**Kick-off: 1 kW AC servo motor with built-in encoder**

We sell drives and motors to machine builders, and they ask us for a spare axis motor in the common 80 mm size. It has to bolt in where a worn motor came out. A fitter swaps it on site, so a motor that arrives damaged, leaks or loses a lead comes straight back to us. It is a mid-priced product, at 20,000 a year.

**Performance**
- 1 kW: 3.2 N·m continuous at 3,000 rpm, 8 N·m peak, 5,000 rpm for short periods.
- Rotor inertia below 2 kg·cm².
- Absolute position within one turn, 17 bits, with no battery.
- 335 N radial at the middle of the shaft extension, 167 N axial; 20,000 h of bearing life at 3,000 rpm.

**What it fits**
- Flange 80 mm square, pilot 70 h7 and 3 mm high, four 6 mm holes on a 90 mm circle.
- Shaft 16 h6, its tip 35 mm from the flange face, 5 mm keyway, M5 thread in the end.
- Our 200 V class three-phase drive, 16 A peak, which holds the fuses, overload limits and stop circuit. Its harness has a four-way power connector at 5.08 mm pitch and a four-way encoder connector at 2 mm pitch (5 V and one data pair).

**Limits**
- At most 170 mm behind the flange face.
- Inside the 80 mm square, except on one side, where it may reach 60 mm from the shaft axis, leads aside.
- At most 3.6 kg.

**Surroundings**
- Air of 0 to 40 °C, bolted to a 250 mm metal plate; storage down to −20 °C.
- Coolant splash and dust: IP65, except at the shaft exit, which the machine covers.
- Fitters pull on leads: each must stand 30 N.

Holding a load with the power off is the machine's job. Processes and suppliers are open.

# The design

## What the shaft and the drive ask

3.2 N·m × 314 rad/s is 1,005 W. The radial load acts 17.5 mm ahead of the flange face. With bearing centres 10.5 and 117 mm behind it, the front bearing carries 335 × 134.5 / 106.5 = 423 N and the rear one 88 N. Heat and bearing life therefore size this motor. At the keyway's inner end, 335 N × 10 mm of bending and 8 N·m of torque put only about 22 MPa on the shaft; a notch factor of 3 makes it 66 MPa, against some 300 MPa of fatigue strength.

## Fitting 1 kW into an 80 mm square

| Choice | Taken | Alternative | Why it loses |
|---|---|---|---|
| Rotor | inside the coils | outside them | magnets at 33 mm radius instead of 19 mm: (33/19)³ × 0.8 = 4.2 kg·cm², over the limit |
| Stator core | toothed star in a separate ring | one-piece slotted core | coils must be wound in place through slot mouths |
| Frame | extruded tube, two shields | one deep casting | 1° of draft over 112 mm takes 2 mm a side from a 2.5 mm wall |
| Front bearing | 6004 | 6003 | its 6 kN rating gives about 16,000 h |
| Position sensor | optical, serial | resolver | needs three wire pairs; the connector has four ways |

The star has twelve teeth and a closed bore of 42.2 mm. Wound bobbins slide on from outside, and the warm ring drops over the tooth tips. Both stacks are 200 sheets, 71.4 mm long.

Each phase has four coils of 23 turns, so 184 conductors. With about 1 T in the gap, 184 × 1 T × 0.0714 m × 0.0211 m × 0.93 gives 0.26 V·s, or 0.55 N·m/A. I plan on 0.52 to allow for leakage. Rated torque then takes 6.15 A, which is 7.8 A/mm² in 1 mm wire, and peak torque takes 15.4 A. Copper loses 3 × 6.15² × 0.37 Ω = 42 W cold. Resin round the coil ends carries their heat to the housing.

## Magnets that neither burst nor crack

The rotor has ten poles on three sintered rings, 41.2 mm outside and 34 mm inside, leaving a 0.5 mm gap. At 5,000 rpm the rim runs at 10.8 m/s, and 7,500 × 10.8² is only 0.9 MPa of hoop stress, against a strength of some 80 MPa, so no band has to fit in the gap.

Heat is the greater risk, because the steel yoke grows and the magnets hardly do: 34 mm × 13×10⁻⁶ × 100 = 0.04 mm by 120 °C. Lands with 0.1 mm of diametral play centre the rings, and a 0.25 mm line of silicone on narrow ribs holds them. Peak torque puts 470 N on 3,800 mm² of ribs: 0.12 MPa, where such silicones bear 1 MPa or more when cold.

## Bearings: one fixed, one free

Over a 75 °C rise the aluminium housing outgrows the shaft by 106 mm × 11×10⁻⁶ × 75 = 0.09 mm between bearings, so one must slide. I clamp the rear one, a 6202 C3, because the encoder sits beside it and its reading gap must stay put. The front 6004 floats in a seat 0.02 mm larger than itself, under a 75 N wave washer.

- Front: (9,400 / 423)³ million turns at 3,000 rpm is about 60,000 h.
- Rear: 167 N axial plus 75 N preload and 88 N radial give an equivalent load of 0.46 × 88 + 1.5 × 242 = 403 N, and about 38,000 h on a 7.65 kN rating.

The front bearing also guides assembly. At 42 mm it passes the stator bore with 0.1 mm a side, so it helps to keep the magnets off the teeth as the rotor goes in.

## A glass disc on a hot shaft end

A reflective glass code disc is glued to a hub of 430 stainless steel, which expands nearly like glass. One chip reads it across 1.7 mm. The encoder body centres in the bore that is machined in one pass with the rear bearing's seat. A peg clocks the body, and two more locate the board.

## Keeping water out and leads in

O-rings of 1.5 mm cord lie in grooves on both spigots, with 1.2 mm from the groove's floor to the housing's bore, so they are squeezed 20%. The flat seals under the power cap, encoder cover and lead clamp are squeezed from 1.5 to 1.2 mm against hard stops, so screw torque can't crush them.

Each lead has a cable tie on its sheath directly behind its seal; a pull lands on the tie, not on the joints. The earth core is looped with slack, so a pull reaches it last. The phase cores are soldered to a ring board that joins the coils in star, and resin covers the joints.

## Pieces and processes at 20,000 a year

| Pieces | Material | Process | What it asks of the shape |
|---|---|---|---|
| Housing | 6063-T6 | extruded, sawn, bored | one section over its length |
| Shields | A380 | die-cast, then turned | draft, 0.4 mm stock; spigot and bearing seat in one chucking |
| Star and ring sheets | M270-35A, 0.35 mm | stamped, varnish-bonded | small corner radii |
| Shaft; yoke | 42CrMo4; C45 | turned, ground | reliefs beside ground seats |
| Balance rings; encoder hub | 6061-T6; 430 | turned | round parts |
| Bearing plate | spring steel | stamped | flat |
| Bobbins, covers, lead clamp | PBT-GF30 V0 | moulded | draft; slides only on the bobbin |
| Encoder body | PPS-GF40 | moulded | spigot and peg from one core |
| Cap seal, lead boot; cover gasket | NBR | pressed; die-cut | a side pin for the cap seal's lead hole; plain outline |
| Coils | enamelled copper | wound | nested layers on each bobbin |
| Two circuit boards | FR4 | etched, routed | round, with locating holes |

Bought: bearings, wave washer, circlip, magnet rings, code disc, O-rings, screws, spring pins, cable ties, earth lug and its washer, the encoder board's socket and plug, potting resin, the loose key, and both leads with their plugs on.

## Order of assembly, and what can be mended

1. Bond the stacks, slide on the wound bobbins, drop on the ring, solder the ring board.
2. Shrink the housing over the stator. Fit the power lead, seal and cap, then pour the resin.
3. Build the rotor, balance it, and magnetise all three rings in one pulse.
4. Screw on the front shield. Put the rotor in from behind with the rear shield on it.
5. Fit the encoder, calibrate it on the running motor, plug in its lead and close the cover.

The encoder and its lead can be replaced, followed by a new calibration. The power lead can't, because its joints lie in resin. I accept that for joints that don't shake loose.

## Check against the brief

The model doesn't yet have the 80 mm stack and magnets, the high-temperature bearing grease or the hot-surface mark that this table calls for, nor the HNBR seals named below it.

| Target | Verdict |
|---|---|
| 3.2 N·m at 3,000 rpm | to be tested; I estimate a frame near 96 °C in 40 °C air. That burns a fitter's hand, so before release the housing needs a hot-surface mark and the manual a cooling time before a swap |
| 8 N·m within 16 A | missed when hot: 15.4 A by calculation with cold magnets, but at the 120 °C that the rotor's fits allow for they lose 100 × 0.11% = 11%, and 15.4 / 0.89 = 17.3 A. Before release, stack and magnets must grow to 80 mm, for 17.3 × 71.4 / 80 = 15.4 A; peak torque then to be tested hot |
| 5,000 rpm | back-EMF is 5 × 32 = 160 V on a 200 V supply, and 160 × 80 / 71.4 = 179 V once the stack has grown; torque there to be tested |
| Inertia below 2 kg·cm² | met: magnets 0.8, yoke 0.4, shaft and the rest 0.4, total 1.6; 80 mm of magnets and yoke make it 1.75 |
| 17 bits, no battery | absolute tracks need no battery; 256 lines × 512 steps is 17 bits, accuracy to be tested |
| Shaft loads, 20,000 h | met for fatigue, 38,000 h at the worse bearing; grease life near 96 °C isn't shown: the bearings need a high-temperature grease, its life worked out before release |
| Flange, shaft | met: 80 mm square, pilot 69.98 × 3 mm (h7 from 69.97), four 6 mm holes on 90 mm; shaft 15.99 mm (h6 from 15.989), tip at 35 mm, 5 mm keyway, M5 |
| Connectors | ways and pitches match; the buyer must still name the harness's housings, pin order and data protocol |
| 170 mm behind the flange | met, 154 mm, or 163 mm with the longer stack |
| 60 mm on one side, 80 mm square elsewhere | met, 53 mm at the cap |
| 3.6 kg | 3.25 kg as drawn; the main groups add up to about 3.1 kg. Another 8.6 mm of motor at some 30 g/mm makes it 3.5 kg, to be weighed |
| IP65 body | to be tested |
| 0 to 40 °C, storage at −20 °C | to be tested, above all the magnets' glue line; the encoder's chips must be chosen for a 96 °C frame |
| 30 N on each lead | to be tested; the ties are rated 80 N |
| Arrives undamaged | not shown; packing to be designed and drop-tested |
| Mid price | not costed |

Weak spots, the last two still open:
- Only the front bearing's own seal closes the gap round the shaft, so the machine's cover matters.
- No temperature sensor is fitted; the drive must limit the load by its own reckoning.
- The NBR seals work close to their temperature limit, about 100 °C, at full load in 40 °C air. They must become HNBR before release.
- Peak current exceeds the power plug's 15 A rating for short periods, even with the longer stack. Its maker must confirm 15.4 A peaks, or the buyer allow a stronger connector.

design.py (build123d, millimetres) builds the pieces and their assembly, and ends with product, the parts list, where each made piece names the folder of its shop programs. Part 1 of 2:

FILE: design.py
"""1 kW AC servo motor, 80 mm flange, with a serial absolute encoder.

The motor's pieces are drawn in its own frame: z along the shaft toward the tip, z = 0 on the
flange face, +x toward the power cap, +y toward the keyway.
"""

import math

from build123d import *


# ---------------------------------------------------------------- frame
FRAME = 80
FLAT_W = 51  # width of each flat between the corner reliefs
CORNER_R = 3.5
RELIEF_R = 8.5
TIE = (22, 36)  # one of the four shield screws, which stand in a pinwheel
TIE_WASHER = (7.5, 0.7)  # captive under each of their heads: diameter, thickness
LEAD_IN = 0.5
CLEAR = {2: 2.4, 2.2: 2.4, 2.5: 2.9, 3: 3.4, 4: 4.5}  # clearance holes by screw size
PITCH = {2: 0.4, 2.5: 0.45, 3: 0.5, 4: 0.7, 5: 0.8}
MOULD_DRAFT = 0.7
STOCK = 0.4  # on the machined faces of the castings

# ---------------------------------------------------------------- housing
HOUSING_FRONT = -9.5
HOUSING_REAR = -121.5
GROOVES = 43  # fine lengthwise grooves on each flat
GROOVE_PITCH = 1
GROOVE_W = 0.8
GROOVE_DEEP = 0.06
FRONT_REGISTER_D = 74
STATOR_D = 75
REAR_REGISTER_D = 75.4
TIE_TAP = 11  # thread depth at each end
PAD_DEEP = 0.2  # milled seat of the power cap
WINDOW, WINDOW_AT = (12, 6), (-5, -112.6)  # slot for the three phase cores, and its (y, z)
EARTH = (11.5, -114.3)  # (y, z) of the earth screw, on a bare spot under the cap
LUG_ANGLE, LUG_T, LUG_BARREL, LUG_END = 200, 0.75, 3.3, 9  # the earth lug
WASHER_OD, WASHER_ID, WASHER_T = 6.2, 3.6, 0.8  # DIN 127 B M3, pressed flat on the lug
DOWEL, DOWEL_ROOM = (-37.4, -16), 2.3  # a spring pin clocks the rear shield: its place, and the depth of the shield's hole
CORD_LEAD = (0.5, 0.8)  # lead-in for the O-rings: depth, length

# ---------------------------------------------------------------- front shield: IEC-style 80 mm servo flange, 70 h7 pilot, 4 x 6 on 90
FLANGE_T = 8
FLANGE_D = 100  # the corners are clipped on this circle
PILOT_D = 69.98
PILOT_H = 3
BOLT_CIRCLE = 90
BOLT_D = 6
POCKET_W = 9
POCKET_DEEP = 5
RECESS_D = 31
RECESS_Z = -0.5
RECESS_BLEND = 1
SHAFT_HOLE_D = 23
FRONT_FLOOR_Z = -2.5  # the wave washer lies here
FRONT_HUB_D = 48
FRONT_SPIGOT_H = 5
SPIGOT_BORE = 68
SPIGOT_PLAY = 0.06
FRONT_WEB_Z = -1
RIB_T = 2.5
FRONT_RIBS = 6
CORED, CORED_D, CORED_WEB = ((33, 22.2), (36.4, 15.6), (14.8, 36.6)), 3.5, 3.5  # holes that lighten the flange from behind
CORD = 1.5  # O-rings
CORD_GROOVE = (2, 1.2)  # width, depth

# ---------------------------------------------------------------- bearings: 6004 floats in front, 6202 is clamped behind
FRONT_BEARING = (20, 27, 42, 12)  # bore, inner ring, outside, width; it passes through the stator and guides the rotor in
REAR_BEARING = (15, 21.4, 35, 11)
RACE_DEEP = 0.7
WAVE_OD, WAVE_ID, WAVE_T, WAVE_H = 41.6, 35, 0.5, 2  # free height 4, 75 N as fitted
FRONT_BEARING_Z = FRONT_FLOOR_Z - WAVE_H - FRONT_BEARING[3]  # rear face
REAR_BEARING_Z = -122.5  # rear face
REAR_SHOULDER_Z = REAR_BEARING_Z + REAR_BEARING[3]
FRONT_SEAT_D = FRONT_BEARING[2] + 0.02
CLIP_T, CLIP_LUG, CLIP_B, CLIP_HOLE, CLIP_WIDE, CLIP_GAP = 1, 3.6, 2.2, 1.7, 3.4, 3.3  # DIN 471 15 x 1
CLIP_GROOVE_D, CLIP_GROOVE_W = 14.3, 1.1

# ---------------------------------------------------------------- rear shield
BACK_Z = -125
REAR_SPIGOT_H = 5.5
REAR_HUB_D = 41
REAR_WEB_Z = -122
REAR_HUB_Z = REAR_SHOULDER_Z - 0.2  # the screws dish the sprung plate by so much, and it grips even a ring that is 0.12 narrow
SEAT_D = 36  # the encoder's seat
SEAT_Z = -128
REAR_HOLE_D = 23  # centres the encoder; bored in one pass with the bearing seat
RING_RELIEF = (29, 0.5)  # clears the bearing's seal: diameter, depth
SPARE_D = 3.4  # four open holes opposite the screws
LOBE_D = 6
PLATE_CIRCLE, PLATE_ANGLE = 43, 78
PLATE_OD, PLATE_ID, PLATE_T = 52, 30, 1.5
TAP_DEEP = 6  # the small blind threads

# ---------------------------------------------------------------- shaft: 16 h6 with a DIN 6885 keyway 5 x 3 and an M5 end hole
TIP_Z = 35
TIP_D = 15.99
COLLAR_Z = 5
COLLAR_D = 19.8
ROOT_R, COLLAR_EDGE = 0.6, 0.2  # DIN 748-1: a hub seats on the ground shoulder
KEY_W, KEY_DEEP, KEY_L = 5, 3, 25
KEYWAY_L = 27.5
TIP_TAP = 12
SEAT_GRIP = 0.01  # k5 bearing seats
FLANK_D, FLANK_EDGE = 27, 1
YOKE_BORE = 24
YOKE_GRIP = 0.03  # both faces ground
NECK_D = 20
UNDERCUT = (2, 0.2)  # grinding reliefs: width, depth; under the balance ring only as wide as the circlip groove
STUB_D, STUB_Z, END_Z = 8, -125, -132  # carries the encoder's hub
STUB_PLAY = 0.01
END_TAP = 8
PIN_D, PIN_L, PIN_R, PIN_DEEP = 1.5, 5, 5.6, 3  # keeps the encoder's hub from turning on the shaft
PIN_WALL, PIN_SLOT, PIN_HOLE = 0.3, 0.18, 1.65

# ---------------------------------------------------------------- stator: 12 teeth, a toothed star in a yoke ring
TEETH = 12
TOOTH_ANGLES = [360 * (k + 0.5) / TEETH for k in range(TEETH)]
SHEET_T, VARNISH = 0.35, 0.007  # self-bonding varnish, both sides together
SHEETS = 200  # the stacks are made to length, within half a sheet
SHEET_PITCH = SHEET_T + VARNISH
STACK = SHEETS * SHEET_PITCH
STACK_FRONT = -24.6
STACK_REAR = STACK_FRONT - STACK
STATOR_BORE = FRONT_BEARING[2] + 0.2
STATOR_GRIP = 0.1  # shrink fit in the housing; 0.03 is left at 100 C
LOCK = (9.7, STACK_REAR + 1)  # (y, z) of a set screw under the cap, which keys the stack behind a tooth
LOCK_L, LOCK_SUNK, LOCK_WAY = 5, 0.1, 3.2
BRIDGE, BRIDGE_W = 0.5, 1.6  # the saturated webs between the tooth shoes
TOOTH_W = 6
TOOTH_ROOT = 22.1
SLOT_TOP = 33.75
TOOTH_END = 34.5
TOOTH_GRIP, TOOTH_PLAY = 0.02, 0.05  # on the tip, at each side; at 180 C the ring clears the tips by 0.045

# ---------------------------------------------------------------- winding
BOBBIN_WALL = 0.9
BOBBIN_PLAY = 0.1
BOBBIN_IN, BOBBIN_OUT = TOOTH_ROOT + BOBBIN_PLAY, SLOT_TOP - 0.15
BARREL_W = TOOTH_W + 2 * (BOBBIN_PLAY + BOBBIN_WALL)
STACK_ROOM = 0.6  # the bobbin's window lies against the stack's front, and is so much longer
LEG_L = STACK + STACK_ROOM
COIL_Z = STACK_FRONT - LEG_L / 2
CHEEK_IN, CHEEK_OUT, CHEEK_R = 11.6, 16.8, 3  # widths and corner of the bobbin's two cheeks
CHEEK_OVER = (7, 7.3)  # past the window's front and rear end
SHELF_OVER = 9.6  # the outer cheek goes on to a shelf that carries the connection board
SHELF_X, SHELF_T = 35.4, 1.2
TAB_T, TAB_W, TAB_L, TAB_HOLE = 0.8, 2, 2.8, 2.4  # a pointed tab enters the board ahead of the wires
LEDGE_H, LEDGE_T = 1, 1.2  # the ring's stop
NOSE_L = 6  # a ramp that leads the ring's notch onto the tooth
WIRE_D, ENAMEL = 1, 0.025
WIRE_PITCH = 1.06
LAYERS = (9, 8, 6)  # 23 turns a coil, four coils a phase: 32 V at 1,000 rpm, 0.52 N m/A, 0.74 ohm between leads, 7.8 A/mm2
CROSS_RISE = (0, 0.9, 1.15, 1.75, 2.5)  # the rear turns cross those below, and stand out so far; by half layers
LEAD_OUT, LEAD_R = (2, 6.5), 1.1  # start and end of the wire run out to the shelf so far past the window
TERMINAL_X = 34.5  # there they stand in slits, stripped and tinned
LINK_OD, LINK_ID, LINK_T = 74, 52.6, 1.6  # the connection board
LINK_Z = COIL_Z - LEG_L / 2 - SHELF_OVER
TAIL = 0.6  # coil ends stand so far out of the board
WIRE_HOLE = 1.4
PHASE_R, PHASE_ANGLES = 31.7, (-31.5, -61.5, -1.5)  # where U, V and W are soldered in
RESIN_FRONT, RESIN_REAR = -16.6, -109.2  # the resin covers the coils, the board and every solder joint
RESIN_HOLLOW = ((25, -17.3), (25.5, -104.9))  # (r, z) of the room that it leaves for the front hub, and for the bearing plate's screws

# ---------------------------------------------------------------- rotor: 10 poles, 1.6 kg cm2
AIR_GAP = 0.5
MAGNET_OD = STATOR_BORE - 2 * AIR_GAP
MAGNET_ID = 34
MAGNETS = 3
MAGNET_L = STACK / MAGNETS
YOKE_RELIEF = (27, 42)  # the yoke grips the shaft at both ends only: diameter, length
MAGNET_PLAY = 0.1  # on the lands that centre each ring; the yoke takes up half of it at 120 C
GLUE_LINE = 0.25  # of silicone, on narrow ribs, so that it can follow the steel as that warms and cools
GLUE_GROOVES, GLUE_PITCH, GLUE_GROOVE = 8, 2.8, (1.1, 0.4)  # under each ring; width, depth below the ribs
BALANCE_D, BALANCE_T, BALANCE_EDGE = 36, 4.5, 0.3
BALANCE_BORE = YOKE_BORE - 0.03  # 0.06 tight, and 0.03 at 120 C

# ---------------------------------------------------------------- encoder: single-turn absolute, read by reflection
BODY_D, BODY_WALL, BODY_FLOOR, BODY_HOLE = SEAT_D, 1.2, 2, 15.5
BODY_SPIGOT, BODY_PLAY = 2, 0.1  # in the rear shield's bore
POST_D, POST_R, POST_ANGLES = 4.4, 15.6, (60, 180, 300)
PEG_D, PEG_L, PEG_HOLE, PEG_BOSS_D = 2, 2, 2.1, 3.6  # one peg clocks the body in the shield, and two locate the board
PEG_ANGLES = (120, 330)
HUB_D, HUB_FLANGE_D, HUB_FLANGE_T = 14, 18, 1.5
HUB_BORE_Z, HUB_END_Z = END_Z - 0.3, -136.3
DISC_D, DISC_T, DISC_Z = 26, 1, -135  # z: the face on the hub's flange
DISC_PLAY = 0.2  # the disc is centred by its tracks, under a microscope, while it is glued
TRACK_R = 10.7  # radius of the code tracks; the reading chip bears 0.4 each way
CHIP_H, CHIP_GAP = 0.9, 1.7
BOARD_Z, BOARD_T, BOARD_HOLE = DISC_Z - DISC_T - CHIP_GAP - CHIP_H, 1.6, 7
BOARD_TOP = BOARD_Z - BOARD_T
SOCKET_X, SOCKET_SIZE = 10, (4.1, 8.25, 4.25)  # JST GH, 4 ways, side entry
INNER_PLUG, INNER_PITCH = (5.7, 6.2, 2.8), 1.25
LATCH = (2.2, 1.4, 2, 0.4)  # back face, length, width, height

# ---------------------------------------------------------------- encoder cover
GASKET_T, SQUEEZE = 1.5, 0.3  # all three flat seals, 50 Shore; cover, clamp and cap seat on stops
GASKET_BORE = BODY_D + 0.6
COVER_Z = BACK_Z - GASKET_T + SQUEEZE
COVER_W, COVER_FLAT, COVER_CORNER, COVER_RELIEF = 44, 31, 3, 3.4
COVER_EDGE = 0.6  # round its back
COVER_WALL = 2
COVER_LUG_Z = -151
COVER_BACK_Z = -154
CROWN_D = (41, 35)  # the raised back, at its foot and on top
COVER_SCREW = (18.5, 12)
COVER_BOSS_D = 6.6
COVER_STOP_D = 4.6
STOP_PLAY = 0.2  # of the seals round the stops
HEAD_ROOM = 5.6
HOOD_W = 22
HOOD_SILL = 25.3  # where the lead's face begins
HOOD_ANGLE = 25
HOOD_FACE = 18
HOOD_BACK = 27.4
LEAD_AT = 8.5  # along the lead's face
CLAMP_T, CLAMP_W = 2.4, HOOD_W - 0.2
CLAMP_STOP = (15, 0.8)  # a rib under each side: length, width
HOOD_CHEEK = 4.4
CLAMP_SCREW_Y = (HOOD_W - HOOD_CHEEK) / 2
CLAMP_DEEP, TAPPING_PILOT = 7.5, 1.8
BOOT_D, BOOT_OUT = 8, 4

# ---------------------------------------------------------------- power cap
PAD_X = FRAME / 2 - PAD_DEEP
CAP_X = PAD_X + GASKET_T - SQUEEZE
CAP_FRONT, CAP_REAR = -92.5, -122.5
CAP_W, CAP_TOP_W = 36, 28
CAP_SKIRT_X, CAP_TOP_X = 46.5, 53
CAP_BEVEL = 6  # length of the sloping back
CAP_EDGE = 0.8  # round its top
CAP_WALL = 2
CAP_SCREW = (14.5, -105.5)
CAP_POCKET_W, CAP_LUG_X = 6.4, 43.6
CAP_STOP_D = 5.6
POWER_X = 45.3
BUSH_D, BUSH_L, BUSH_LIP = 10, 4.5, 1.5
BUSH_FRONT = CAP_FRONT + 0.3
BUSH_REAR = BUSH_FRONT - BUSH_L
LINER_T, LINER_DEEP = 0.9, 3.5  # the seal lines the housing's slot
TIE_RIB = (5.2, 4.5, 1.4, 43)  # two ribs behind the cable tie: y, width, thickness, down to x

# ---------------------------------------------------------------- leads
# Both leads have ETFE cores for 150 C in a cross-linked jacket for 125 C
POWER_D, CORE_D = 7, 1.7  # jacketed cable, 4 x 0.75 mm2; both leads are bought with their plugs on, and tested
SIGNAL_D, STRAND_D = 5.6, 0.8  # 2 twisted pairs of 0.14 mm2
LEAD_GRIP = 0.2  # boot and bush are so much tighter than their leads
STRAP_W, STRAP_T, STRAP_HEAD = 2.5, 1, (3.6, 5, 4.7)  # a cable tie on the sheath behind each seal takes the pull
STRAP_BITE = 0.8  # it is drawn so much tighter than the sheath
SHEATH_IN = 6.5  # the signal lead's sheath goes on so far behind its boot
PLUG_W, PLUG_H, PLUG_L = 13.2, 20.4, 33  # 4-way tab housing, 5.08 pitch
PLUG_SHROUD, PLUG_TAIL_H, PLUG_PITCH = 16.5, 15.6, 5.08
PLUG_COLLAR = (17, 24.4, 5, 4)  # width, height, distance from the mouth, length
PLUG_RAMP, PLUG_SLOT = 1.8, (9, 1.2)  # the shoulders, and the latch slot through each
JACK_W, JACK_H, JACK_L = 6.4, 11, 19  # 4-way latching pin housing, 2 mm pitch
JACK_SHROUD, JACK_TAIL, JACK_PITCH = 9, (4.4, 9), 2


# ================================================================ helpers
def polar(radius, angle):
    return radius * math.cos(math.radians(angle)), radius * math.sin(math.radians(angle))


def turned_by(point, angle):
    c, s = polar(1, angle)
    return (point[0] * c - point[1] * s, point[0] * s + point[1] * c, *point[2:])


def pinwheel(point):
    return [turned_by(point, 90 * k) for k in range(4)]


def lean(height, angle):
    return abs(height) * math.tan(math.radians(angle))


def corner(before, point, after):
    """Where the outline enters and leaves a corner (x, y) or (x, y, radius)."""
    here = Vector(point[:2])
    back, ahead = (Vector(before[:2]) - here).normalized(), (Vector(after[:2]) - here).normalized()
    reach = point[2] / math.tan(math.acos(back.dot(ahead)) / 2) if len(point) > 2 else 0
    return here + back * reach, here + ahead * reach


def outline(points):
    """A face through corners (x, y) or (x, y, radius)."""
    ends = [corner(points[k - 1], p, points[(k + 1) % len(points)]) for k, p in enumerate(points)]
    edges = []
    for (_, left), (enter, leave) in zip(ends[-1:] + ends, ends):
        edges.append(Edge.make_line(left, enter))
        if enter != leave:
            edges.append(Edge.make_tangent_arc(enter, enter - left, leave))
    face = Face(Wire(edges))
    return face if face.normal_at().Z > 0 else -face


def half_section(points):
    """Corners (r, z) in the plane that is revolved about z."""
    return Plane.XZ * outline(points)


def drafted(sketch, start, end, angle):
    """A prism along z that narrows from start to end."""
    prism = Solid.extrude(sketch.face(), (0, 0, abs(end - start)))
    prism = prism.draft([f for f in prism.faces() if abs(f.normal_at().Z) < 0.5], Plane.XY, angle)
    return Pos(Z=start) * (prism if end > start else prism.mirror(Plane.XY))


def rounded(width, height, radius=0, at=(0, 0), angle=0):
    with BuildSketch() as sketch:
        with Locations(Location(at, angle)):
            RectangleRounded(width, height, radius) if radius else Rectangle(width, height)
    return sketch.sketch


def holes(points, d, start, end):
    """Plain holes along z in the piece that is being built."""
    with Locations([(*p, (start + end) / 2) for p in points]):
        Cylinder(d / 2, abs(end - start), mode=Mode.SUBTRACT)


def drilled(places, d, start, depth):
    """Blind holes along z from start, with the drill's point under them."""
    point = depth + math.copysign(lean(d / 2, 31), depth)
    with Locations(places):
        add(Solid.revolve(half_section([(0, start), (d / 2, start), (d / 2, start + depth), (0, start + point)]), 360, Axis.Z), mode=Mode.SUBTRACT)


def cone(at, d, start, end, angle, mode=Mode.ADD):
    """A boss or core pin along z that narrows from d at start."""
    add(Pos(*at) * Solid.revolve(half_section([(0, start), (d / 2, start), (d / 2 - lean(end - start, angle), end), (0, end)]), 360, Axis.Z), mode=mode)


def tap_drill(size, depth):
    """Diameter and full depth of the hole under a blind thread."""
    return round(size - PITCH[size], 2), depth + 3 * PITCH[size]


def tapped(points, size, start, depth, way):
    """Blind threads along z from start (way: 1 or -1), with the drilled hole and its point under them."""
    core, deep = tap_drill(size, depth)
    corners = [(0, 0), (size / 2, 0), (size / 2, depth), (core / 2, depth), (core / 2, deep), (0, deep + lean(core / 2, 20))]
    with Locations(points):
        add(Solid.revolve(half_section([(r, start + way * z) for r, z in corners]), 360, Axis.Z), mode=Mode.SUBTRACT)


def cross(across, flat, edge, relief, extra=()):
    """Corners of a square with four corner reliefs; extra: points along each flat."""
    a, b = across / 2, flat / 2
    return [turned_by(p, 90 * k) for k in range(4) for p in [(a, -b, edge), *extra, (a, b, edge), (b, b, relief)]]


def ring(outer, inner, height):
    with BuildPart() as part:
        with BuildSketch():
            Circle(outer / 2)
            Circle(inner / 2, mode=Mode.SUBTRACT)
        extrude(amount=height)
    return part.part


def spigot(diameter, foot, height):
    """Corners (r, z) of a shield's spigot with its O-ring groove, from the foot to the tip."""
    r, way = (diameter - SPIGOT_PLAY) / 2, math.copysign(1, height)
    root, near, far = diameter / 2 - CORD_GROOVE[1], foot + way * 0.8, foot + way * (0.8 + CORD_GROOVE[0])
    return [(r, foot), (r, near), (root, near), (root, far), (r, far), (r, foot + height - way * 0.4), (r - 0.4, foot + height)]


FRAME_OUTLINE = cross(FRAME, FLAT_W, CORNER_R, RELIEF_R)
TIES = pinwheel(TIE)
SPARE_TIES = pinwheel(TIE[::-1])
BOLTS = [polar(BOLT_CIRCLE / 2, 45 + 90 * k) for k in range(4)]
PLATE_SCREWS = pinwheel(polar(PLATE_CIRCLE / 2, PLATE_ANGLE))
COVER_SCREWS = pinwheel(COVER_SCREW)
POSTS = [polar(POST_R, a) for a in POST_ANGLES]
PEGS, BODY_PEG = [polar(POST_R, a) for a in PEG_ANGLES], (POST_R, 0)
LOCK_X = PAD_X - LOCK_SUNK
CAP_SCREWS = [(side * CAP_SCREW[0], CAP_SCREW[1]) for side in (-1, 1)]  # (y, z), as on Plane.YZ
PHASE_PADS = [polar(PHASE_R, a) for a in PHASE_ANGLES]

# ================================================================ frame
GROOVE_POINTS = [
    (FRAME / 2 - deep, (k - (GROOVES - 1) / 2) * GROOVE_PITCH + side * GROOVE_W / 2)
    for k in range(GROOVES) for side, deep in ((-1, 0), (0, GROOVE_DEEP), (1, 0))
]
HOUSING_OUTLINE = cross(FRAME, FLAT_W, CORNER_R, RELIEF_R, GROOVE_POINTS)
HOUSING_BORE = [  # from the rear; the stack stops on the step at its front
    (REAR_REGISTER_D / 2 + CORD_LEAD[0], HOUSING_REAR), (REAR_REGISTER_D / 2, HOUSING_REAR + CORD_LEAD[1]), (REAR_REGISTER_D / 2, STACK_REAR - 1),
    (STATOR_D / 2, STACK_REAR), (STATOR_D / 2, STACK_FRONT), (FRONT_REGISTER_D / 2, STACK_FRONT),
    (FRONT_REGISTER_D / 2, HOUSING_FRONT - CORD_LEAD[1]), (FRONT_REGISTER_D / 2 + CORD_LEAD[0], HOUSING_FRONT),
]
PAD_W, PAD_FRONT = CAP_W + 1, CAP_FRONT + 0.5


def make_housing():
    with BuildPart() as housing:
        extrude(Pos(Z=HOUSING_REAR) * outline(HOUSING_OUTLINE), amount=HOUSING_FRONT - HOUSING_REAR, dir=(0, 0, 1))
        revolve(half_section([(0, HOUSING_REAR), *HOUSING_BORE, (0, HOUSING_FRONT)]), Axis.Z, mode=Mode.SUBTRACT)
        add(Pos(Z=STACK_FRONT - UNDERCUT[0]) * ring(STATOR_D + 2 * UNDERCUT[1], FRONT_REGISTER_D, UNDERCUT[0]), mode=Mode.SUBTRACT)
        tapped(TIES, 4, HOUSING_FRONT, TIE_TAP, -1)
        tapped(TIES, 4, HOUSING_REAR, TIE_TAP, 1)
        drilled([DOWEL], PIN_D, HOUSING_REAR, PIN_DEEP)
        with BuildSketch(Plane.YZ.offset(PAD_X)):
            with Locations((0, PAD_FRONT)):
                RectangleRounded(PAD_W, 2 * (PAD_FRONT - HOUSING_REAR), 3, align=(Align.CENTER, Align.MAX))
        extrude(amount=PAD_DEEP, mode=Mode.SUBTRACT)
        with BuildSketch(Plane.YZ.offset(PAD_X)):
            with Locations(WINDOW_AT):
                SlotOverall(*WINDOW)
            with Locations(*CAP_SCREWS, LOCK, EARTH):
                Circle(3 / 2)
        extrude(amount=-8, mode=Mode.SUBTRACT)
    return housing.part


FRONT_HUB_Z = FRONT_BEARING_Z
FRONT_SPIGOT_Z = HOUSING_FRONT - FRONT_SPIGOT_H
FRONT_BORE = [(FRONT_SEAT_D / 2 + LEAD_IN, FRONT_HUB_Z), (FRONT_SEAT_D / 2, FRONT_HUB_Z + LEAD_IN), (FRONT_SEAT_D / 2, FRONT_FLOOR_Z), (SHAFT_HOLE_D / 2, FRONT_FLOOR_Z)]
FRONT_RECESS = [
    (RECESS_D / 2 + 0.3, PILOT_H), (RECESS_D / 2, PILOT_H - 0.3), (RECESS_D / 2, RECESS_Z, RECESS_BLEND), (SHAFT_HOLE_D / 2 + 0.3, RECESS_Z), (SHAFT_HOLE_D / 2, RECESS_Z - 0.3),
]
FRONT_PILOT = [(PILOT_D / 2 - 0.4, PILOT_H), (PILOT_D / 2, PILOT_H - 0.4), (PILOT_D / 2, 0)]
FRONT_SPIGOT = spigot(FRONT_REGISTER_D, HOUSING_FRONT, -FRONT_SPIGOT_H)


def front_casting():
    face, land = STOCK, HOUSING_FRONT - STOCK
    pilot, recess, hole, seat, register = PILOT_D / 2 + STOCK, RECESS_D / 2 - STOCK, SHAFT_HOLE_D / 2 - STOCK, FRONT_SEAT_D / 2 - STOCK, FRONT_REGISTER_D / 2 + STOCK
    with BuildPart() as casting:
        with BuildSketch(mode=Mode.PRIVATE) as flange:
            Rectangle(FRAME, FRAME)
            Circle(FLANGE_D / 2, mode=Mode.INTERSECT)
            fillet(flange.vertices(), 2)
        add(drafted(flange.sketch, -FLANGE_T, face, 1))
        add(drafted(outline(FRAME_OUTLINE), -FLANGE_T, land, 3))
        holes([(0, 0)], SPIGOT_BORE + 1, face, land)
        # pilot, hub and spigot, with a ribbed hollow between the last two
        revolve(half_section([
            (pilot + 0.15, face), (pilot, PILOT_H + STOCK), (recess, PILOT_H + STOCK), (recess - 0.3, RECESS_Z + STOCK, 0.8), (hole, RECESS_Z + STOCK),
            (hole - 0.3, FRONT_FLOOR_Z - STOCK), (seat - 0.5, FRONT_FLOOR_Z - STOCK, 0.8), (seat, FRONT_HUB_Z), (FRONT_HUB_D / 2, FRONT_HUB_Z),
            (FRONT_HUB_D / 2 + lean(FRONT_HUB_Z - FRONT_WEB_Z, 2.3), FRONT_WEB_Z, 1.5), (SPIGOT_BORE / 2 - lean(FRONT_SPIGOT_Z - FRONT_WEB_Z, 2.6), FRONT_WEB_Z, 1.5),
            (SPIGOT_BORE / 2, FRONT_SPIGOT_Z), (register, FRONT_SPIGOT_Z), (register + 0.2, land),
        ]), Axis.Z)
        with PolarLocations(0, FRONT_RIBS):
            add(drafted(rounded((SPIGOT_BORE - FRONT_HUB_D) / 2 + 1.5, RIB_T + 0.6, at=((FRONT_HUB_D + SPIGOT_BORE) / 4, 0)), FRONT_WEB_Z + 0.5, HOUSING_FRONT - 2, 3))
        # open pockets that sink the screw heads under the flange face
        with BuildSketch(mode=Mode.PRIVATE) as pocket:
            SlotCenterPoint((TIE[0], TIE[1] + POCKET_W), TIE, POCKET_W)
        with PolarLocations(0, 4):
            add(drafted(pocket.sketch, face, -POCKET_DEEP, 4), mode=Mode.SUBTRACT)
        for bolt in BOLTS:
            cone(bolt, BOLT_D - STOCK, face, -FLANGE_T, 3.5, Mode.SUBTRACT)
        for place in CORED:
            with PolarLocations(0, 4):
                cone(place, CORED_D, land, -CORED_WEB, 4, Mode.SUBTRACT)
    return casting.part


def make_front_shield():
    with BuildPart() as shield:
        add(front_casting())
        above = PILOT_H + 1
        revolve(half_section([(0, FRONT_HUB_Z), *FRONT_BORE, *FRONT_RECESS[::-1], *FRONT_PILOT, (FRAME, 0), (FRAME, above), (0, above)]), Axis.Z, mode=Mode.SUBTRACT)
        revolve(half_section([*FRONT_SPIGOT, (FRAME, FRONT_SPIGOT_Z), (FRAME, HOUSING_FRONT)]), Axis.Z, mode=Mode.SUBTRACT)
        holes(TIES, CLEAR[4], 0, HOUSING_FRONT)
        holes(BOLTS, BOLT_D, 0, HOUSING_FRONT)
    return shield.part


REAR_SPIGOT_Z = HOUSING_REAR + REAR_SPIGOT_H
REAR_SPIGOT = spigot(REAR_REGISTER_D, HOUSING_REAR, REAR_SPIGOT_H)
REAR_BORE = [
    (REAR_BEARING[2] / 2 + LEAD_IN, REAR_HUB_Z), (REAR_BEARING[2] / 2, REAR_HUB_Z - LEAD_IN), (REAR_BEARING[2] / 2, REAR_BEARING_Z),
    (RING_RELIEF[0] / 2, REAR_BEARING_Z), (RING_RELIEF[0] / 2, REAR_BEARING_Z - RING_RELIEF[1]),
    (REAR_HOLE_D / 2, REAR_BEARING_Z - RING_RELIEF[1]), (REAR_HOLE_D / 2, SEAT_Z + LEAD_IN), (REAR_HOLE_D / 2 + LEAD_IN, SEAT_Z),
]
SEAT_R = SEAT_D / 2
REAR_SEAT = [(SEAT_R - 0.4, SEAT_Z), (SEAT_R, SEAT_Z + 0.4), (SEAT_R, BACK_Z)]


def rear_casting():
    land, back, top = HOUSING_REAR + STOCK, BACK_Z - STOCK, REAR_HUB_Z + STOCK
    register, seat, bore, hole = REAR_REGISTER_D / 2 + STOCK, SEAT_R + STOCK, REAR_BEARING[2] / 2 - STOCK, REAR_HOLE_D / 2 - STOCK
    grow = 2 * lean(top - HOUSING_REAR, 2)
    with BuildPart() as casting:
        add(drafted(outline(FRAME_OUTLINE), land, back, 2))
        cone((0, 0), 2 * seat + 0.4, back, SEAT_Z - STOCK, 3)
        # spigot, hub, screw lobes and ribs
        cone((0, 0), 2 * register + 0.4, land, REAR_SPIGOT_Z, 3)
        revolve(half_section([(0, REAR_SPIGOT_Z), (SPIGOT_BORE / 2, REAR_SPIGOT_Z), (SPIGOT_BORE / 2 - lean(REAR_SPIGOT_H, 5), REAR_WEB_Z, 1), (0, REAR_WEB_Z)]), Axis.Z, mode=Mode.SUBTRACT)
        with BuildSketch(mode=Mode.PRIVATE) as hub:
            Circle((REAR_HUB_D + grow) / 2)
            with Locations(PLATE_SCREWS + COVER_SCREWS):
                Circle((LOBE_D + grow) / 2)
            fillet([v for v in hub.vertices() if abs(math.hypot(v.X, v.Y) - (REAR_HUB_D + grow) / 2) < 0.01 and abs(v.Y) > 0.01], 1)
        add(drafted(hub.sketch, REAR_WEB_Z, top, 2))
        with PolarLocations(0, 4, PLATE_ANGLE):
            add(drafted(rounded(12, RIB_T, at=(SPIGOT_BORE / 2 - 5, 0)), REAR_WEB_Z, REAR_SPIGOT_Z - 0.8, 5))
        floor = REAR_BEARING_Z + STOCK
        revolve(half_section([(0, top), (bore, top), (bore - 0.5, floor, 0.8), (hole - 0.4, floor), (hole, SEAT_Z - STOCK), (0, SEAT_Z - STOCK)]), Axis.Z, mode=Mode.SUBTRACT)
    return casting.part


def make_rear_shield():
    with BuildPart() as shield:
        add(rear_casting())
        below, above, hub = SEAT_Z - 1, REAR_HUB_Z + 1, PLATE_OD / 2 + 1
        revolve(half_section([(0, above), (hub, above), (hub, REAR_HUB_Z), *REAR_BORE, *REAR_SEAT, (FRAME, BACK_Z), (FRAME, below), (0, below)]), Axis.Z, mode=Mode.SUBTRACT)
        revolve(half_section([*REAR_SPIGOT, (FRAME, REAR_SPIGOT_Z), (FRAME, HOUSING_REAR)]), Axis.Z, mode=Mode.SUBTRACT)
        holes(TIES, CLEAR[4], BACK_Z, HOUSING_REAR)
        holes(SPARE_TIES, SPARE_D, BACK_Z, HOUSING_REAR)
        holes(POSTS, 2, SEAT_Z, REAR_BEARING_Z)
        drilled([BODY_PEG], PEG_HOLE, SEAT_Z, PEG_L + 0.5)
        drilled([DOWEL], PIN_HOLE, HOUSING_REAR, -DOWEL_ROOM)
        tapped(PLATE_SCREWS, 3, REAR_HUB_Z, TAP_DEEP, -1)
        tapped(COVER_SCREWS, 2.5, BACK_Z, TAP_DEEP, 1)
    return shield.part


def make_bearing_plate():
    with BuildPart() as plate:
        add(ring(PLATE_OD, PLATE_ID, PLATE_T))
        holes(PLATE_SCREWS, CLEAR[3], 0, PLATE_T)
    return plate.part


# ================================================================ rotor
FLANK_Z = STACK_FRONT + BALANCE_T
NECK_Z = STACK_REAR - BALANCE_T - 1.5
FRONT_JOURNAL = (FRONT_BEARING[0] + SEAT_GRIP) / 2
REAR_JOURNAL = (REAR_BEARING[0] + SEAT_GRIP) / 2
YOKE_JOURNAL = (YOKE_BORE + YOKE_GRIP) / 2
STUB_JOURNAL = (STUB_D - STUB_PLAY) / 2
FRONT_JOURNAL_Z = FRONT_BEARING_Z + FRONT_BEARING[3]
UNDERCUTS = [  # radius of the seat, and where its relief begins and ends
    (FRONT_JOURNAL, FRONT_BEARING_Z, FRONT_BEARING_Z + UNDERCUT[0]), (REAR_JOURNAL, REAR_SHOULDER_Z - UNDERCUT[0], REAR_SHOULDER_Z),
    (YOKE_JOURNAL, FLANK_Z - CLIP_GROOVE_W, FLANK_Z),
]
SHAFT_FRONT = [
    (TIP_D / 2 - LEAD_IN, TIP_Z), (TIP_D / 2, TIP_Z - LEAD_IN), (TIP_D / 2, COLLAR_Z, ROOT_R), (COLLAR_D / 2 - COLLAR_EDGE, COLLAR_Z),
    (COLLAR_D / 2, COLLAR_Z - COLLAR_EDGE), (COLLAR_D / 2, FRONT_JOURNAL_Z + 1), (FRONT_JOURNAL, FRONT_JOURNAL_Z + 0.5), (FRONT_JOURNAL, FRONT_BEARING_Z),
    (FLANK_D / 2 - FLANK_EDGE, FRONT_BEARING_Z), (FLANK_D / 2, FRONT_BEARING_Z - FLANK_EDGE), (FLANK_D / 2, FLANK_Z),
]
SHAFT_REAR = [
    (STUB_JOURNAL - 0.3, END_Z), (STUB_JOURNAL, END_Z + 0.3), (STUB_JOURNAL, STUB_Z), (REAR_JOURNAL - 0.3, STUB_Z), (REAR_JOURNAL, STUB_Z + 0.3),
    (REAR_JOURNAL, REAR_SHOULDER_Z), (NECK_D / 2 - 0.3, REAR_SHOULDER_Z), (NECK_D / 2, REAR_SHOULDER_Z + 0.3), (NECK_D / 2, NECK_Z),
    (YOKE_JOURNAL - 0.4, NECK_Z), (YOKE_JOURNAL, NECK_Z + 1.2), (YOKE_JOURNAL, FLANK_Z),
]


def make_shaft():
    with BuildPart() as shaft:
        revolve(half_section([(0, TIP_Z), *SHAFT_FRONT, *SHAFT_REAR[::-1], (0, END_Z)]), Axis.Z)
        for radius, start, end in UNDERCUTS:
            add(Pos(Z=start) * ring(2 * radius + 2, 2 * (radius - UNDERCUT[1]), end - start), mode=Mode.SUBTRACT)
        add(Pos(Z=REAR_BEARING_Z - CLIP_GROOVE_W) * ring(NECK_D, CLIP_GROOVE_D, CLIP_GROOVE_W), mode=Mode.SUBTRACT)
        with BuildSketch(Plane.ZX.offset(TIP_D / 2 - KEY_DEEP)):
            with Locations((TIP_Z, 0)):
                SlotOverall(2 * KEYWAY_L, KEY_W)
        extrude(amount=KEY_W, mode=Mode.SUBTRACT)
        for size, start, depth, way in ((5, TIP_Z, TIP_TAP, -1), (3, END_Z, END_TAP, 1)):
            tapped([(0, 0)], size, start, depth, way)
            mouth = size / 2 + 0.4  # 60 degree centre
            revolve(half_section([(0, start), (mouth, start), (0, start + way * lean(mouth, 60))]), Axis.Z, mode=Mode.SUBTRACT)
        drilled([(0, PIN_R)], PIN_D, STUB_Z, PIN_DEEP)
    return shaft.part


def sleeve(outer, inner, length, edge):
    """Corners (r, z) of a sleeve with all four edges broken."""
    a, b = inner / 2, outer / 2
    return [(a + edge, 0), (b - edge, 0), (b, edge), (b, length - edge), (b - edge, length), (a + edge, length), (a, length - edge), (a, edge)]


YOKE_D, RIB_D = MAGNET_ID - MAGNET_PLAY, MAGNET_ID - 2 * GLUE_LINE
GLUE_L = (GLUE_GROOVES - 1) * GLUE_PITCH + GLUE_GROOVE[0]
GLUE_BEDS = [k * MAGNET_L + (MAGNET_L - GLUE_L) / 2 for k in range(MAGNETS)]  # where the ribbed stretch under each ring begins


def make_rotor_yoke():
    with BuildPart() as yoke:
        revolve(half_section(sleeve(YOKE_D, YOKE_BORE, STACK, LEAD_IN)), Axis.Z)
        holes([(0, 0)], YOKE_RELIEF[0], (STACK - YOKE_RELIEF[1]) / 2, (STACK + YOKE_RELIEF[1]) / 2)
        bed, groove = ring(MAGNET_OD, RIB_D, GLUE_L), ring(MAGNET_OD, RIB_D - 2 * GLUE_GROOVE[1], GLUE_GROOVE[0])
        with Locations([(0, 0, z) for z in GLUE_BEDS]):
            add(bed, mode=Mode.SUBTRACT)
            with Locations([(0, 0, k * GLUE_PITCH) for k in range(GLUE_GROOVES)]):
                add(groove, mode=Mode.SUBTRACT)
    return yoke.part


def make_balance_ring():
    with BuildPart() as disc:
        revolve(half_section(sleeve(BALANCE_D, BALANCE_BORE, BALANCE_T, BALANCE_EDGE)), Axis.Z)
    return disc.part


def make_magnet_ring():
    with BuildPart() as magnet:
        revolve(half_section(sleeve(MAGNET_OD, MAGNET_ID, MAGNET_L, 0.3)), Axis.Z)
    return magnet.part


# ================================================================ stator
def round_the_teeth(half):
    """One side of a tooth (which lies along +x), mirrored and repeated round the stator."""
    return [turned_by(p, a) for a in TOOTH_ANGLES for p in [(x, -y, *r) for x, y, *r in half[::-1] if y] + list(half)]


HALF_PITCH = 180 / TEETH
STAR_OUTLINE = round_the_teeth([
    (TOOTH_END + TOOTH_GRIP, TOOTH_W / 2, 0.5), (TOOTH_ROOT, TOOTH_W / 2, 0.2), (TOOTH_ROOT, TOOTH_W / 2 + 0.7, 0.3),
    turned_by((STATOR_BORE / 2 + BRIDGE, -BRIDGE_W / 2, 0.3), HALF_PITCH),
])
NOTCH_HALF = TOOTH_W / 2 + TOOTH_PLAY
RING_OUTLINE = [
    turned_by(p, a) for a in TOOTH_ANGLES for p in
    [(SLOT_TOP, -NOTCH_HALF, 0.3), (TOOTH_END, -NOTCH_HALF, 0.3), (TOOTH_END, NOTCH_HALF, 0.3), (SLOT_TOP, NOTCH_HALF, 0.3), (SLOT_TOP, lean(SLOT_TOP, HALF_PITCH), 1.5)]
]
RING_D = STATOR_D + STATOR_GRIP
LOCK_NOTCH = [(x, LOCK[0] + side * LOCK_WAY / 2, 0.3) for x, side in ((LOCK_X - LOCK_L, -1), (RING_D / 2, -1), (RING_D / 2, 1), (LOCK_X - LOCK_L, 1))]


def make_star_lamination():
    with BuildPart() as star:
        with BuildSketch():
            add(outline(STAR_OUTLINE))
            Circle(STATOR_BORE / 2, mode=Mode.SUBTRACT)
        extrude(amount=SHEET_T)
    return star.part


def make_ring_lamination():
    with BuildPart() as yoke:
        with BuildSketch():
            Circle(RING_D / 2)
            add([outline(RING_OUTLINE), outline(LOCK_NOTCH)], mode=Mode.SUBTRACT)
        extrude(amount=SHEET_T)
    return yoke.part


def coil_turns():
    """(x, y, layer) of each turn's leg on the +y side, in the order of winding; each layer nests in the one below."""
    turns = []
    for layer, count in enumerate(LAYERS):
        columns = [k + (1 + layer % 2) / 2 for k in range(count)][::(-1) ** layer]
        y = (BARREL_W + WIRE_PITCH) / 2 + layer * polar(WIRE_PITCH, 60)[1]
        turns += [(BOBBIN_OUT - BOBBIN_WALL - column * WIRE_PITCH, y, layer) for column in columns]
    return turns


# Bobbin and coil are drawn on a tooth along +x, with z = 0 in the middle of the bobbin's window.
TURNS = coil_turns()
WIRE_OD = WIRE_D + 2 * ENAMEL
COIL_ENDS = [(TURNS[0][0], TURNS[0][1], -LEG_L / 2 - LEAD_OUT[0]), (TURNS[-1][0], -TURNS[-1][1], -LEG_L / 2 - LEAD_OUT[1])]  # where the wire turns outward
SHELF_Z = LINK_Z - COIL_Z
TAIL_Z = SHELF_Z - LINK_T - TAIL
CHEEK_END = LEG_L / 2 + CHEEK_OVER[0]
CHEEKS = [(BOBBIN_IN, CHEEK_IN, 1, (-LEG_L / 2 - CHEEK_OVER[1], CHEEK_R)), (BOBBIN_OUT, CHEEK_OUT, -1, (SHELF_Z,))]  # outer face, width, way to the coil, rear end
TAB_X = BOBBIN_OUT - TAB_T / 2


def tooth_window():
    """The tooth's way through the bobbin, in (y, z), with a relief under each end turn."""
    with BuildSketch() as window:
        Rectangle(TOOTH_W + 2 * BOBBIN_PLAY, LEG_L)
        SlotCenterToCenter(LEG_L, TOOTH_W - 2, rotation=90)
    return window.sketch


def tooth_way():
    """The window through the bobbin, which widens a little toward the ring."""
    return Plane.YZ.offset(BOBBIN_IN) * drafted(tooth_window(), 0, TOOTH_END - BOBBIN_IN, -0.5)


def cheek_face(face, width, rear):
    half = width / 2
    return Plane.YZ.offset(face) * outline([(-half, *rear), (half, *rear), (half, CHEEK_END, CHEEK_R), (-half, CHEEK_END, CHEEK_R)])


def wire_slits():
    """The slits that hold the wire's two ends, open toward the board."""
    with BuildPart() as slits:
        for _, y, z in COIL_ENDS:
            with Locations((BOBBIN_OUT - BOBBIN_WALL, y, z + LEAD_R)):
                Box(SHELF_X - BOBBIN_OUT + BOBBIN_WALL, WIRE_OD, z + LEAD_R - SHELF_Z, align=(Align.MIN, Align.CENTER, Align.MAX))
    return slits.part


def make_bobbin():
    outward = (Align.MIN, Align.CENTER, Align.MIN)
    with BuildPart() as bobbin:
        with BuildSketch(Plane.YZ.offset(BOBBIN_IN)):
            SlotCenterToCenter(LEG_L, BARREL_W, rotation=90)
        extrude(amount=BOBBIN_OUT - BOBBIN_IN)
        for face, width, way, rear in CHEEKS:
            with BuildPart() as cheek:
                half, thick = width / 2, face + way * BOBBIN_WALL
                thin = thick - way * lean(half, 0.6)
                extrude(outline([(face, -half), (thin, -half), (thick, 0), (thin, half), (face, half)]), amount=LEG_L, both=True)
                extrude(cheek_face(face, width, rear), amount=2, both=True, mode=Mode.INTERSECT)
        # shelf and tab for the connection board
        with Locations((BOBBIN_OUT, 0, SHELF_Z)):
            Box(SHELF_X - BOBBIN_OUT, CHEEK_OUT, SHELF_T, align=outward)
        side = [(TAB_W / 2, SHELF_Z), (TAB_W / 2, SHELF_Z - LINK_T), (TAB_W / 5, SHELF_Z - TAB_L)]
        extrude(Plane.YZ.offset(TAB_X) * outline([*side, *[(-y, z) for y, z in side[::-1]]]), amount=TAB_T / 2, both=True)
        # ledges and nose for the ring
        ledge_w = (CHEEK_OUT - BARREL_W) / 2
        with Locations([(BOBBIN_OUT, way * (CHEEK_OUT - ledge_w) / 2, STACK_REAR - COIL_Z - LEDGE_T) for way in (-1, 1)]):
            Box(LEDGE_H, ledge_w, LEDGE_T, align=outward)
        with BuildPart():
            root, point, half = LEG_L / 2, LEG_L / 2 + NOSE_L, TOOTH_W / 2
            extrude(half_section([(BOBBIN_OUT, root), (TOOTH_END - BOBBIN_PLAY, root), (BOBBIN_OUT, point)]), amount=TOOTH_W, both=True)
            extrude(Plane.YZ.offset(BOBBIN_OUT) * outline([(-half, root), (half, root), (half - 1, point), (1 - half, point)]), amount=2, both=True, mode=Mode.INTERSECT)
        add([tooth_way(), wire_slits()], mode=Mode.SUBTRACT)
    return bobbin.part


def coil_wire():
    """The wire's middle from its start to its end: square round the front of the tooth, and across to the next turn behind it."""
    front = LEG_L / 2
    start, end = ([(TERMINAL_X, y, TAIL_Z), (TERMINAL_X, y, z), (x, y, z), (x, y, front)] for x, y, z in COIL_ENDS)
    with BuildLine() as wire:
        FilletPolyline(*start, radius=LEAD_R)
        for (x, y, layer), ahead in zip(TURNS, [*TURNS[1:], None]):
            TangentArc((x, y, front), (x, -y, front), tangent=(0, 0, 1))
            if ahead:
                rear = -front - CROSS_RISE[layer + ahead[2]]
                Line((x, -y, front), (x, -y, rear))
                TangentArc((x, -y, rear), (*ahead[:2], rear), tangent=(0, 0, -1))
                Line((*ahead[:2], rear), (*ahead[:2], front))
        FilletPolyline(*end[::-1], radius=LEAD_R)
    return wire.wire()


def make_coil():
    path = coil_wire()
    with BuildPart() as coil:
        with BuildSketch(Plane(path @ 0, z_dir=path % 0)):
            Circle(WIRE_OD / 2)
        sweep(path=path)
    return coil.part


COIL_PADS = [turned_by((TERMINAL_X, y), a) for a in TOOTH_ANGLES for _, y, _ in COIL_ENDS]
TABS = [polar(TAB_X, a) for a in TOOTH_ANGLES]


def make_connection_board():
    """Its underside lies on the bobbins' shelves and faces the shaft's tip, so its y runs against the motor's."""
    with BuildPart() as board:
        add(ring(LINK_OD, LINK_ID, LINK_T))
        holes([(x, -y) for x, y in COIL_PADS + PHASE_PADS], WIRE_HOLE, 0, LINK_T)
        holes([(x, -y) for x, y in TABS], TAB_HOLE, 0, LINK_T)
    return board.part


def winding_room():
    """A bobbin with its coil, as the resin closes round them."""
    reach = WIRE_OD / 2 + 0.05
    with BuildPart() as room:
        for face, width, way, rear in CHEEKS:
            extrude(cheek_face(face, width, rear), amount=way * BOBBIN_WALL)
        add([make_bobbin(), tooth_way(), wire_slits()])
        for (_, y, layer), inner in ((TURNS[LAYERS[0]], BOBBIN_IN + BOBBIN_WALL), (TURNS[-1], TURNS[-1][0] - reach)):
            rise = CROSS_RISE[2 * layer]
            with BuildSketch(Plane.YZ.offset(inner)):
                with Locations((0, -rise / 2)):
                    SlotCenterToCenter(LEG_L + rise, 2 * (y + reach), rotation=90)
            extrude(amount=TAB_X - inner)
        for x, y, z in COIL_ENDS:
            side = [(x - reach, -LEG_L / 2), (x + LEAD_R, -LEG_L / 2), (TERMINAL_X + reach, z + reach), (TERMINAL_X + reach, TAIL_Z), (TERMINAL_X - reach, TAIL_Z),
                    (TERMINAL_X - reach, z - LEAD_R), (x - reach, z - reach)]
            extrude(Pos(Y=y) * half_section(side), amount=reach, both=True)
    return room.part

def potting(section):
    room = winding_room()
    with BuildPart() as resin:
        revolve(half_section(section), Axis.Z)
        for angle in TOOTH_ANGLES:
            add(Pos(Z=COIL_Z) * Rot(Z=angle) * room, mode=Mode.SUBTRACT)
    return resin.part


def make_front_potting():
    (r, floor), bore, wall = RESIN_HOLLOW[0], STATOR_BORE / 2, FRONT_REGISTER_D / 2
    return potting([(bore, STACK_FRONT), (wall, STACK_FRONT), (wall, RESIN_FRONT), (r, RESIN_FRONT), (r - LEAD_IN, floor), (bore, floor)])


def make_rear_potting():
    """Its bore has a lead-in for the front bearing, which goes ahead of the rotor."""
    (r, floor), bore = RESIN_HOLLOW[1], STATOR_BORE / 2
    with BuildPart() as resin:
        add(potting([(bore, STACK_REAR), (bore, floor + 1), (bore + 0.7, floor), (r, floor), (r, RESIN_REAR), (REAR_REGISTER_D / 2, RESIN_REAR), *HOUSING_BORE[2:4]]))
        add(Pos(Z=LINK_Z - LINK_T) * ring(LINK_OD, LINK_ID, LINK_T), mode=Mode.SUBTRACT)
        holes(PHASE_PADS, CORE_D + 0.8, LINK_Z - LINK_T, RESIN_REAR)
        with BuildSketch(Plane.YZ.offset(LOCK_X)):
            with Locations(LOCK):
                Circle(3 / 2)
        extrude(amount=-LOCK_L, mode=Mode.SUBTRACT)
    return resin.part


# ================================================================ encoder
DISC_SEAT = (HUB_D - DISC_PLAY) / 2
HUB_OUTSIDE = [
    (HUB_D / 2 - 0.3, STUB_Z), (HUB_D / 2, STUB_Z - 0.3), (HUB_D / 2, DISC_Z + HUB_FLANGE_T), (HUB_FLANGE_D / 2, DISC_Z + HUB_FLANGE_T),
    (HUB_FLANGE_D / 2, DISC_Z), (DISC_SEAT, DISC_Z), (DISC_SEAT, HUB_END_Z + 0.3), (DISC_SEAT - 0.3, HUB_END_Z),
]
HUB_BORE = [(STUB_D / 2 + LEAD_IN, STUB_Z), (STUB_D / 2, STUB_Z - LEAD_IN), (STUB_D / 2, HUB_BORE_Z), (CLEAR[3] / 2, HUB_BORE_Z), (CLEAR[3] / 2, HUB_END_Z)]


def make_encoder_hub():
    with BuildPart() as hub:
        revolve(half_section([*HUB_OUTSIDE, *HUB_BORE[::-1]]), Axis.Z)
        drilled([(0, PIN_R)], PIN_HOLE, STUB_Z, -PIN_DEEP)
    return hub.part


def make_code_disc():
    with BuildPart() as disc:
        revolve(half_section(sleeve(DISC_D, HUB_D, DISC_T, 0.15)), Axis.Z)
    return disc.part


BODY_FLOOR_Z = SEAT_Z - BODY_FLOOR


def peg(at, start, end):
    """A locating peg along z, with a lead-in at its end."""
    r, back = PEG_D / 2, math.copysign(0.4, start - end)
    add(Pos(*at) * Solid.revolve(half_section([(0, start), (r, start), (r, end + back), (r - 0.3, end), (0, end)]), 360, Axis.Z))


def make_encoder_body():
    outer, wall_top = BODY_D / 2, BOARD_Z + 0.5
    slope, pilot, tip = lean(wall_top - SEAT_Z, MOULD_DRAFT), (REAR_HOLE_D - BODY_PLAY) / 2, SEAT_Z + BODY_SPIGOT
    with BuildPart() as body:
        revolve(half_section([
            (BODY_HOLE / 2, SEAT_Z), (pilot - BODY_WALL, SEAT_Z), (pilot - BODY_WALL, tip), (pilot - 0.3, tip), (pilot, tip - 0.3), (pilot, SEAT_Z), (outer, SEAT_Z),
            (outer - slope, wall_top), (outer - BODY_WALL, wall_top), (outer - BODY_WALL - slope, BODY_FLOOR_Z), (BODY_HOLE / 2, BODY_FLOOR_Z),
        ]), Axis.Z)
        peg(BODY_PEG, SEAT_Z, SEAT_Z + PEG_L)
        for at in POSTS:
            cone(at, POST_D + 0.2, BODY_FLOOR_Z, BOARD_Z, MOULD_DRAFT)
            cone(at, CLEAR[2] + 0.1, BOARD_Z, SEAT_Z, 0.5, Mode.SUBTRACT)
        for at in PEGS:
            cone(at, PEG_BOSS_D, BODY_FLOOR_Z, wall_top, MOULD_DRAFT)
            peg(at, wall_top, BOARD_Z - PEG_L)
    return body.part


def make_encoder_board():
    """Its underside, with the reading chip, faces the disc, so its y runs against the motor's."""
    with BuildPart() as board:
        add(ring(BODY_D, BOARD_HOLE, BOARD_T))
        holes([(x, -y) for x, y in POSTS], CLEAR[2], 0, BOARD_T)
        holes([(x, -y) for x, y in PEGS], PEG_HOLE, 0, BOARD_T)
    return board.part


def make_board_socket():
    """Stands on z = 0 with its mouth toward +x; a rib inside keys the plug, and a window takes its latch."""
    with BuildPart() as socket:
        Box(*SOCKET_SIZE, align=(Align.CENTER, Align.CENTER, Align.MIN))
        with Locations((-SOCKET_SIZE[0] / 2 + 1, 0, SOCKET_SIZE[2] / 2)):
            Box(*INNER_PLUG, align=(Align.MIN, Align.CENTER, Align.CENTER), mode=Mode.SUBTRACT)
        with Locations((0, INNER_PITCH, (SOCKET_SIZE[2] - INNER_PLUG[2]) / 2)):
            Box(SOCKET_SIZE[0], 0.6, 0.8)
        with Locations((1 - SOCKET_SIZE[0] / 2 + LATCH[0] + 0.05, 0, SOCKET_SIZE[2])):
            Box(LATCH[1] + 0.2, LATCH[2] + 0.2, 2, align=(Align.MAX, Align.CENTER, Align.CENTER), mode=Mode.SUBTRACT)
    return socket.part


def make_board_plug():
    with BuildPart() as plug:
        Box(INNER_PLUG[0], INNER_PLUG[1] - 0.1, INNER_PLUG[2] - 0.1, align=(Align.MIN, Align.CENTER, Align.CENTER))
        back, length, width, height = LATCH
        top = INNER_PLUG[2] / 2 - 0.05
        extrude(half_section([(back - length, top), (back, top), (back, top + height)]), amount=width / 2, both=True)
        with Locations((0, INNER_PITCH, -INNER_PLUG[2] / 2)):
            Box(2 * INNER_PLUG[0], 0.7, 0.9, mode=Mode.SUBTRACT)
        with Locations([(INNER_PLUG[0], (k - 1.5) * INNER_PITCH, 0) for k in range(4)]):
            Box(3, 1, 1, mode=Mode.SUBTRACT)
    return plug.part


# ================================================================ encoder cover
ALONG = Vector(math.sin(math.radians(HOOD_ANGLE)), 0, -math.cos(math.radians(HOOD_ANGLE)))
OUTWARD = Vector(-ALONG.Z, 0, ALONG.X)
LEAD_FACE = Plane((HOOD_SILL, 0, COVER_Z), x_dir=ALONG, z_dir=OUTWARD)  # x runs up the slope, z the way the lead leaves
RIDGE = LEAD_FACE.origin + ALONG * HOOD_FACE
CLAMP_SCREWS = [(LEAD_AT + 0.5, side * CLAMP_SCREW_Y) for side in (-1, 1)]
CLAMP_LIFT = GASKET_T - SQUEEZE
COVER_OUTLINE = cross(COVER_W, COVER_FLAT, COVER_CORNER, COVER_RELIEF)
BACK_SLOPE = math.degrees(math.atan2(RIDGE.X - HOOD_BACK, RIDGE.Z - COVER_BACK_Z))


def cover_room():
    """The cover's opening at its rim."""
    with BuildSketch() as room:
        add(outline(cross(COVER_W - 2 * COVER_WALL, COVER_FLAT - 2 * COVER_WALL, 1.1, COVER_RELIEF + COVER_WALL - 0.1)))
        with Locations(COVER_SCREWS):
            Circle(COVER_BOSS_D / 2, mode=Mode.SUBTRACT)
    return room.sketch


def cover_moulding():
    inner_back = COVER_LUG_Z + COVER_WALL
    with BuildPart() as cover:
        add(drafted(outline(COVER_OUTLINE), COVER_Z, COVER_LUG_Z, MOULD_DRAFT))
        fillet(cover.edges().group_by(Axis.Z)[0], COVER_EDGE)
        revolve(half_section([(0, COVER_LUG_Z), (CROWN_D[0] / 2, COVER_LUG_Z), (CROWN_D[1] / 2, COVER_BACK_Z, 2), (0, COVER_BACK_Z)]), Axis.Z)
        with BuildPart() as hood:
            add(drafted(rounded(FRAME, HOOD_W), COVER_Z, COVER_BACK_Z, MOULD_DRAFT))
            side = [(0, COVER_Z), (HOOD_SILL, COVER_Z), (RIDGE.X, RIDGE.Z), (HOOD_BACK, COVER_BACK_Z, 0.8), (0, COVER_BACK_Z)]
            extrude(half_section(side), amount=HOOD_W, both=True, mode=Mode.INTERSECT)
            back = [e for e in hood.edges() if abs(e.center().Y) > 1 and e.center().X > 1 and e.center().Z < RIDGE.Z]
            fillet(back, COVER_EDGE)
        # the hollow
        with BuildPart(mode=Mode.SUBTRACT) as room:
            add(drafted(cover_room(), COVER_Z, inner_back, MOULD_DRAFT))
            fillet(room.edges().group_by(Axis.Z)[0], 0.5)
        cone((0, 0), CROWN_D[1], inner_back, COVER_BACK_Z + COVER_WALL, 30, Mode.SUBTRACT)
        with BuildPart(mode=Mode.SUBTRACT):  # the lead's way, open to the rim, between two cheeks that take the clamp's screws
            floor, foot = COVER_BACK_Z + COVER_WALL, HOOD_BACK - 1.3
            add(drafted(rounded(FRAME, HOOD_W - 2 * HOOD_CHEEK), COVER_Z, floor, MOULD_DRAFT))
            side = [(0, COVER_Z), (foot + lean(floor - COVER_Z, BACK_SLOPE), COVER_Z), (foot, floor, 1), (0, floor)]
            extrude(half_section(side), amount=HOOD_W, both=True, mode=Mode.INTERSECT)
        for at in COVER_SCREWS:
            cone(at, COVER_STOP_D, COVER_Z, BACK_Z, 2)
            cone(at, CLEAR[2.5] + 2 * lean(COVER_LUG_Z - BACK_Z, 0.5) - 0.1, COVER_LUG_Z, BACK_Z, 0.5, Mode.SUBTRACT)
            cone(at, HEAD_ROOM, COVER_BACK_Z, COVER_LUG_Z, 2, Mode.SUBTRACT)
    return cover.part


def make_encoder_cover():
    with BuildPart() as cover:
        add(cover_moulding())
        drilled([LEAD_FACE.location * Pos(*at) for at in CLAMP_SCREWS], TAPPING_PILOT, 0, -CLAMP_DEEP)
    return cover.part


def make_cover_gasket():
    with BuildPart() as gasket:
        with BuildSketch():
            add(outline(COVER_OUTLINE))
            sill = HOOD_SILL + CLAMP_LIFT + CLAMP_T  # the lead clamp stands on it too
            add(outline([(0, -HOOD_W / 2), (sill, -HOOD_W / 2, 1), (sill, HOOD_W / 2, 1), (0, HOOD_W / 2)]))
            Circle(GASKET_BORE / 2, mode=Mode.SUBTRACT)
            with Locations(COVER_SCREWS):
                Circle((COVER_STOP_D + STOP_PLAY) / 2, mode=Mode.SUBTRACT)
        extrude(amount=GASKET_T)
    return gasket.part
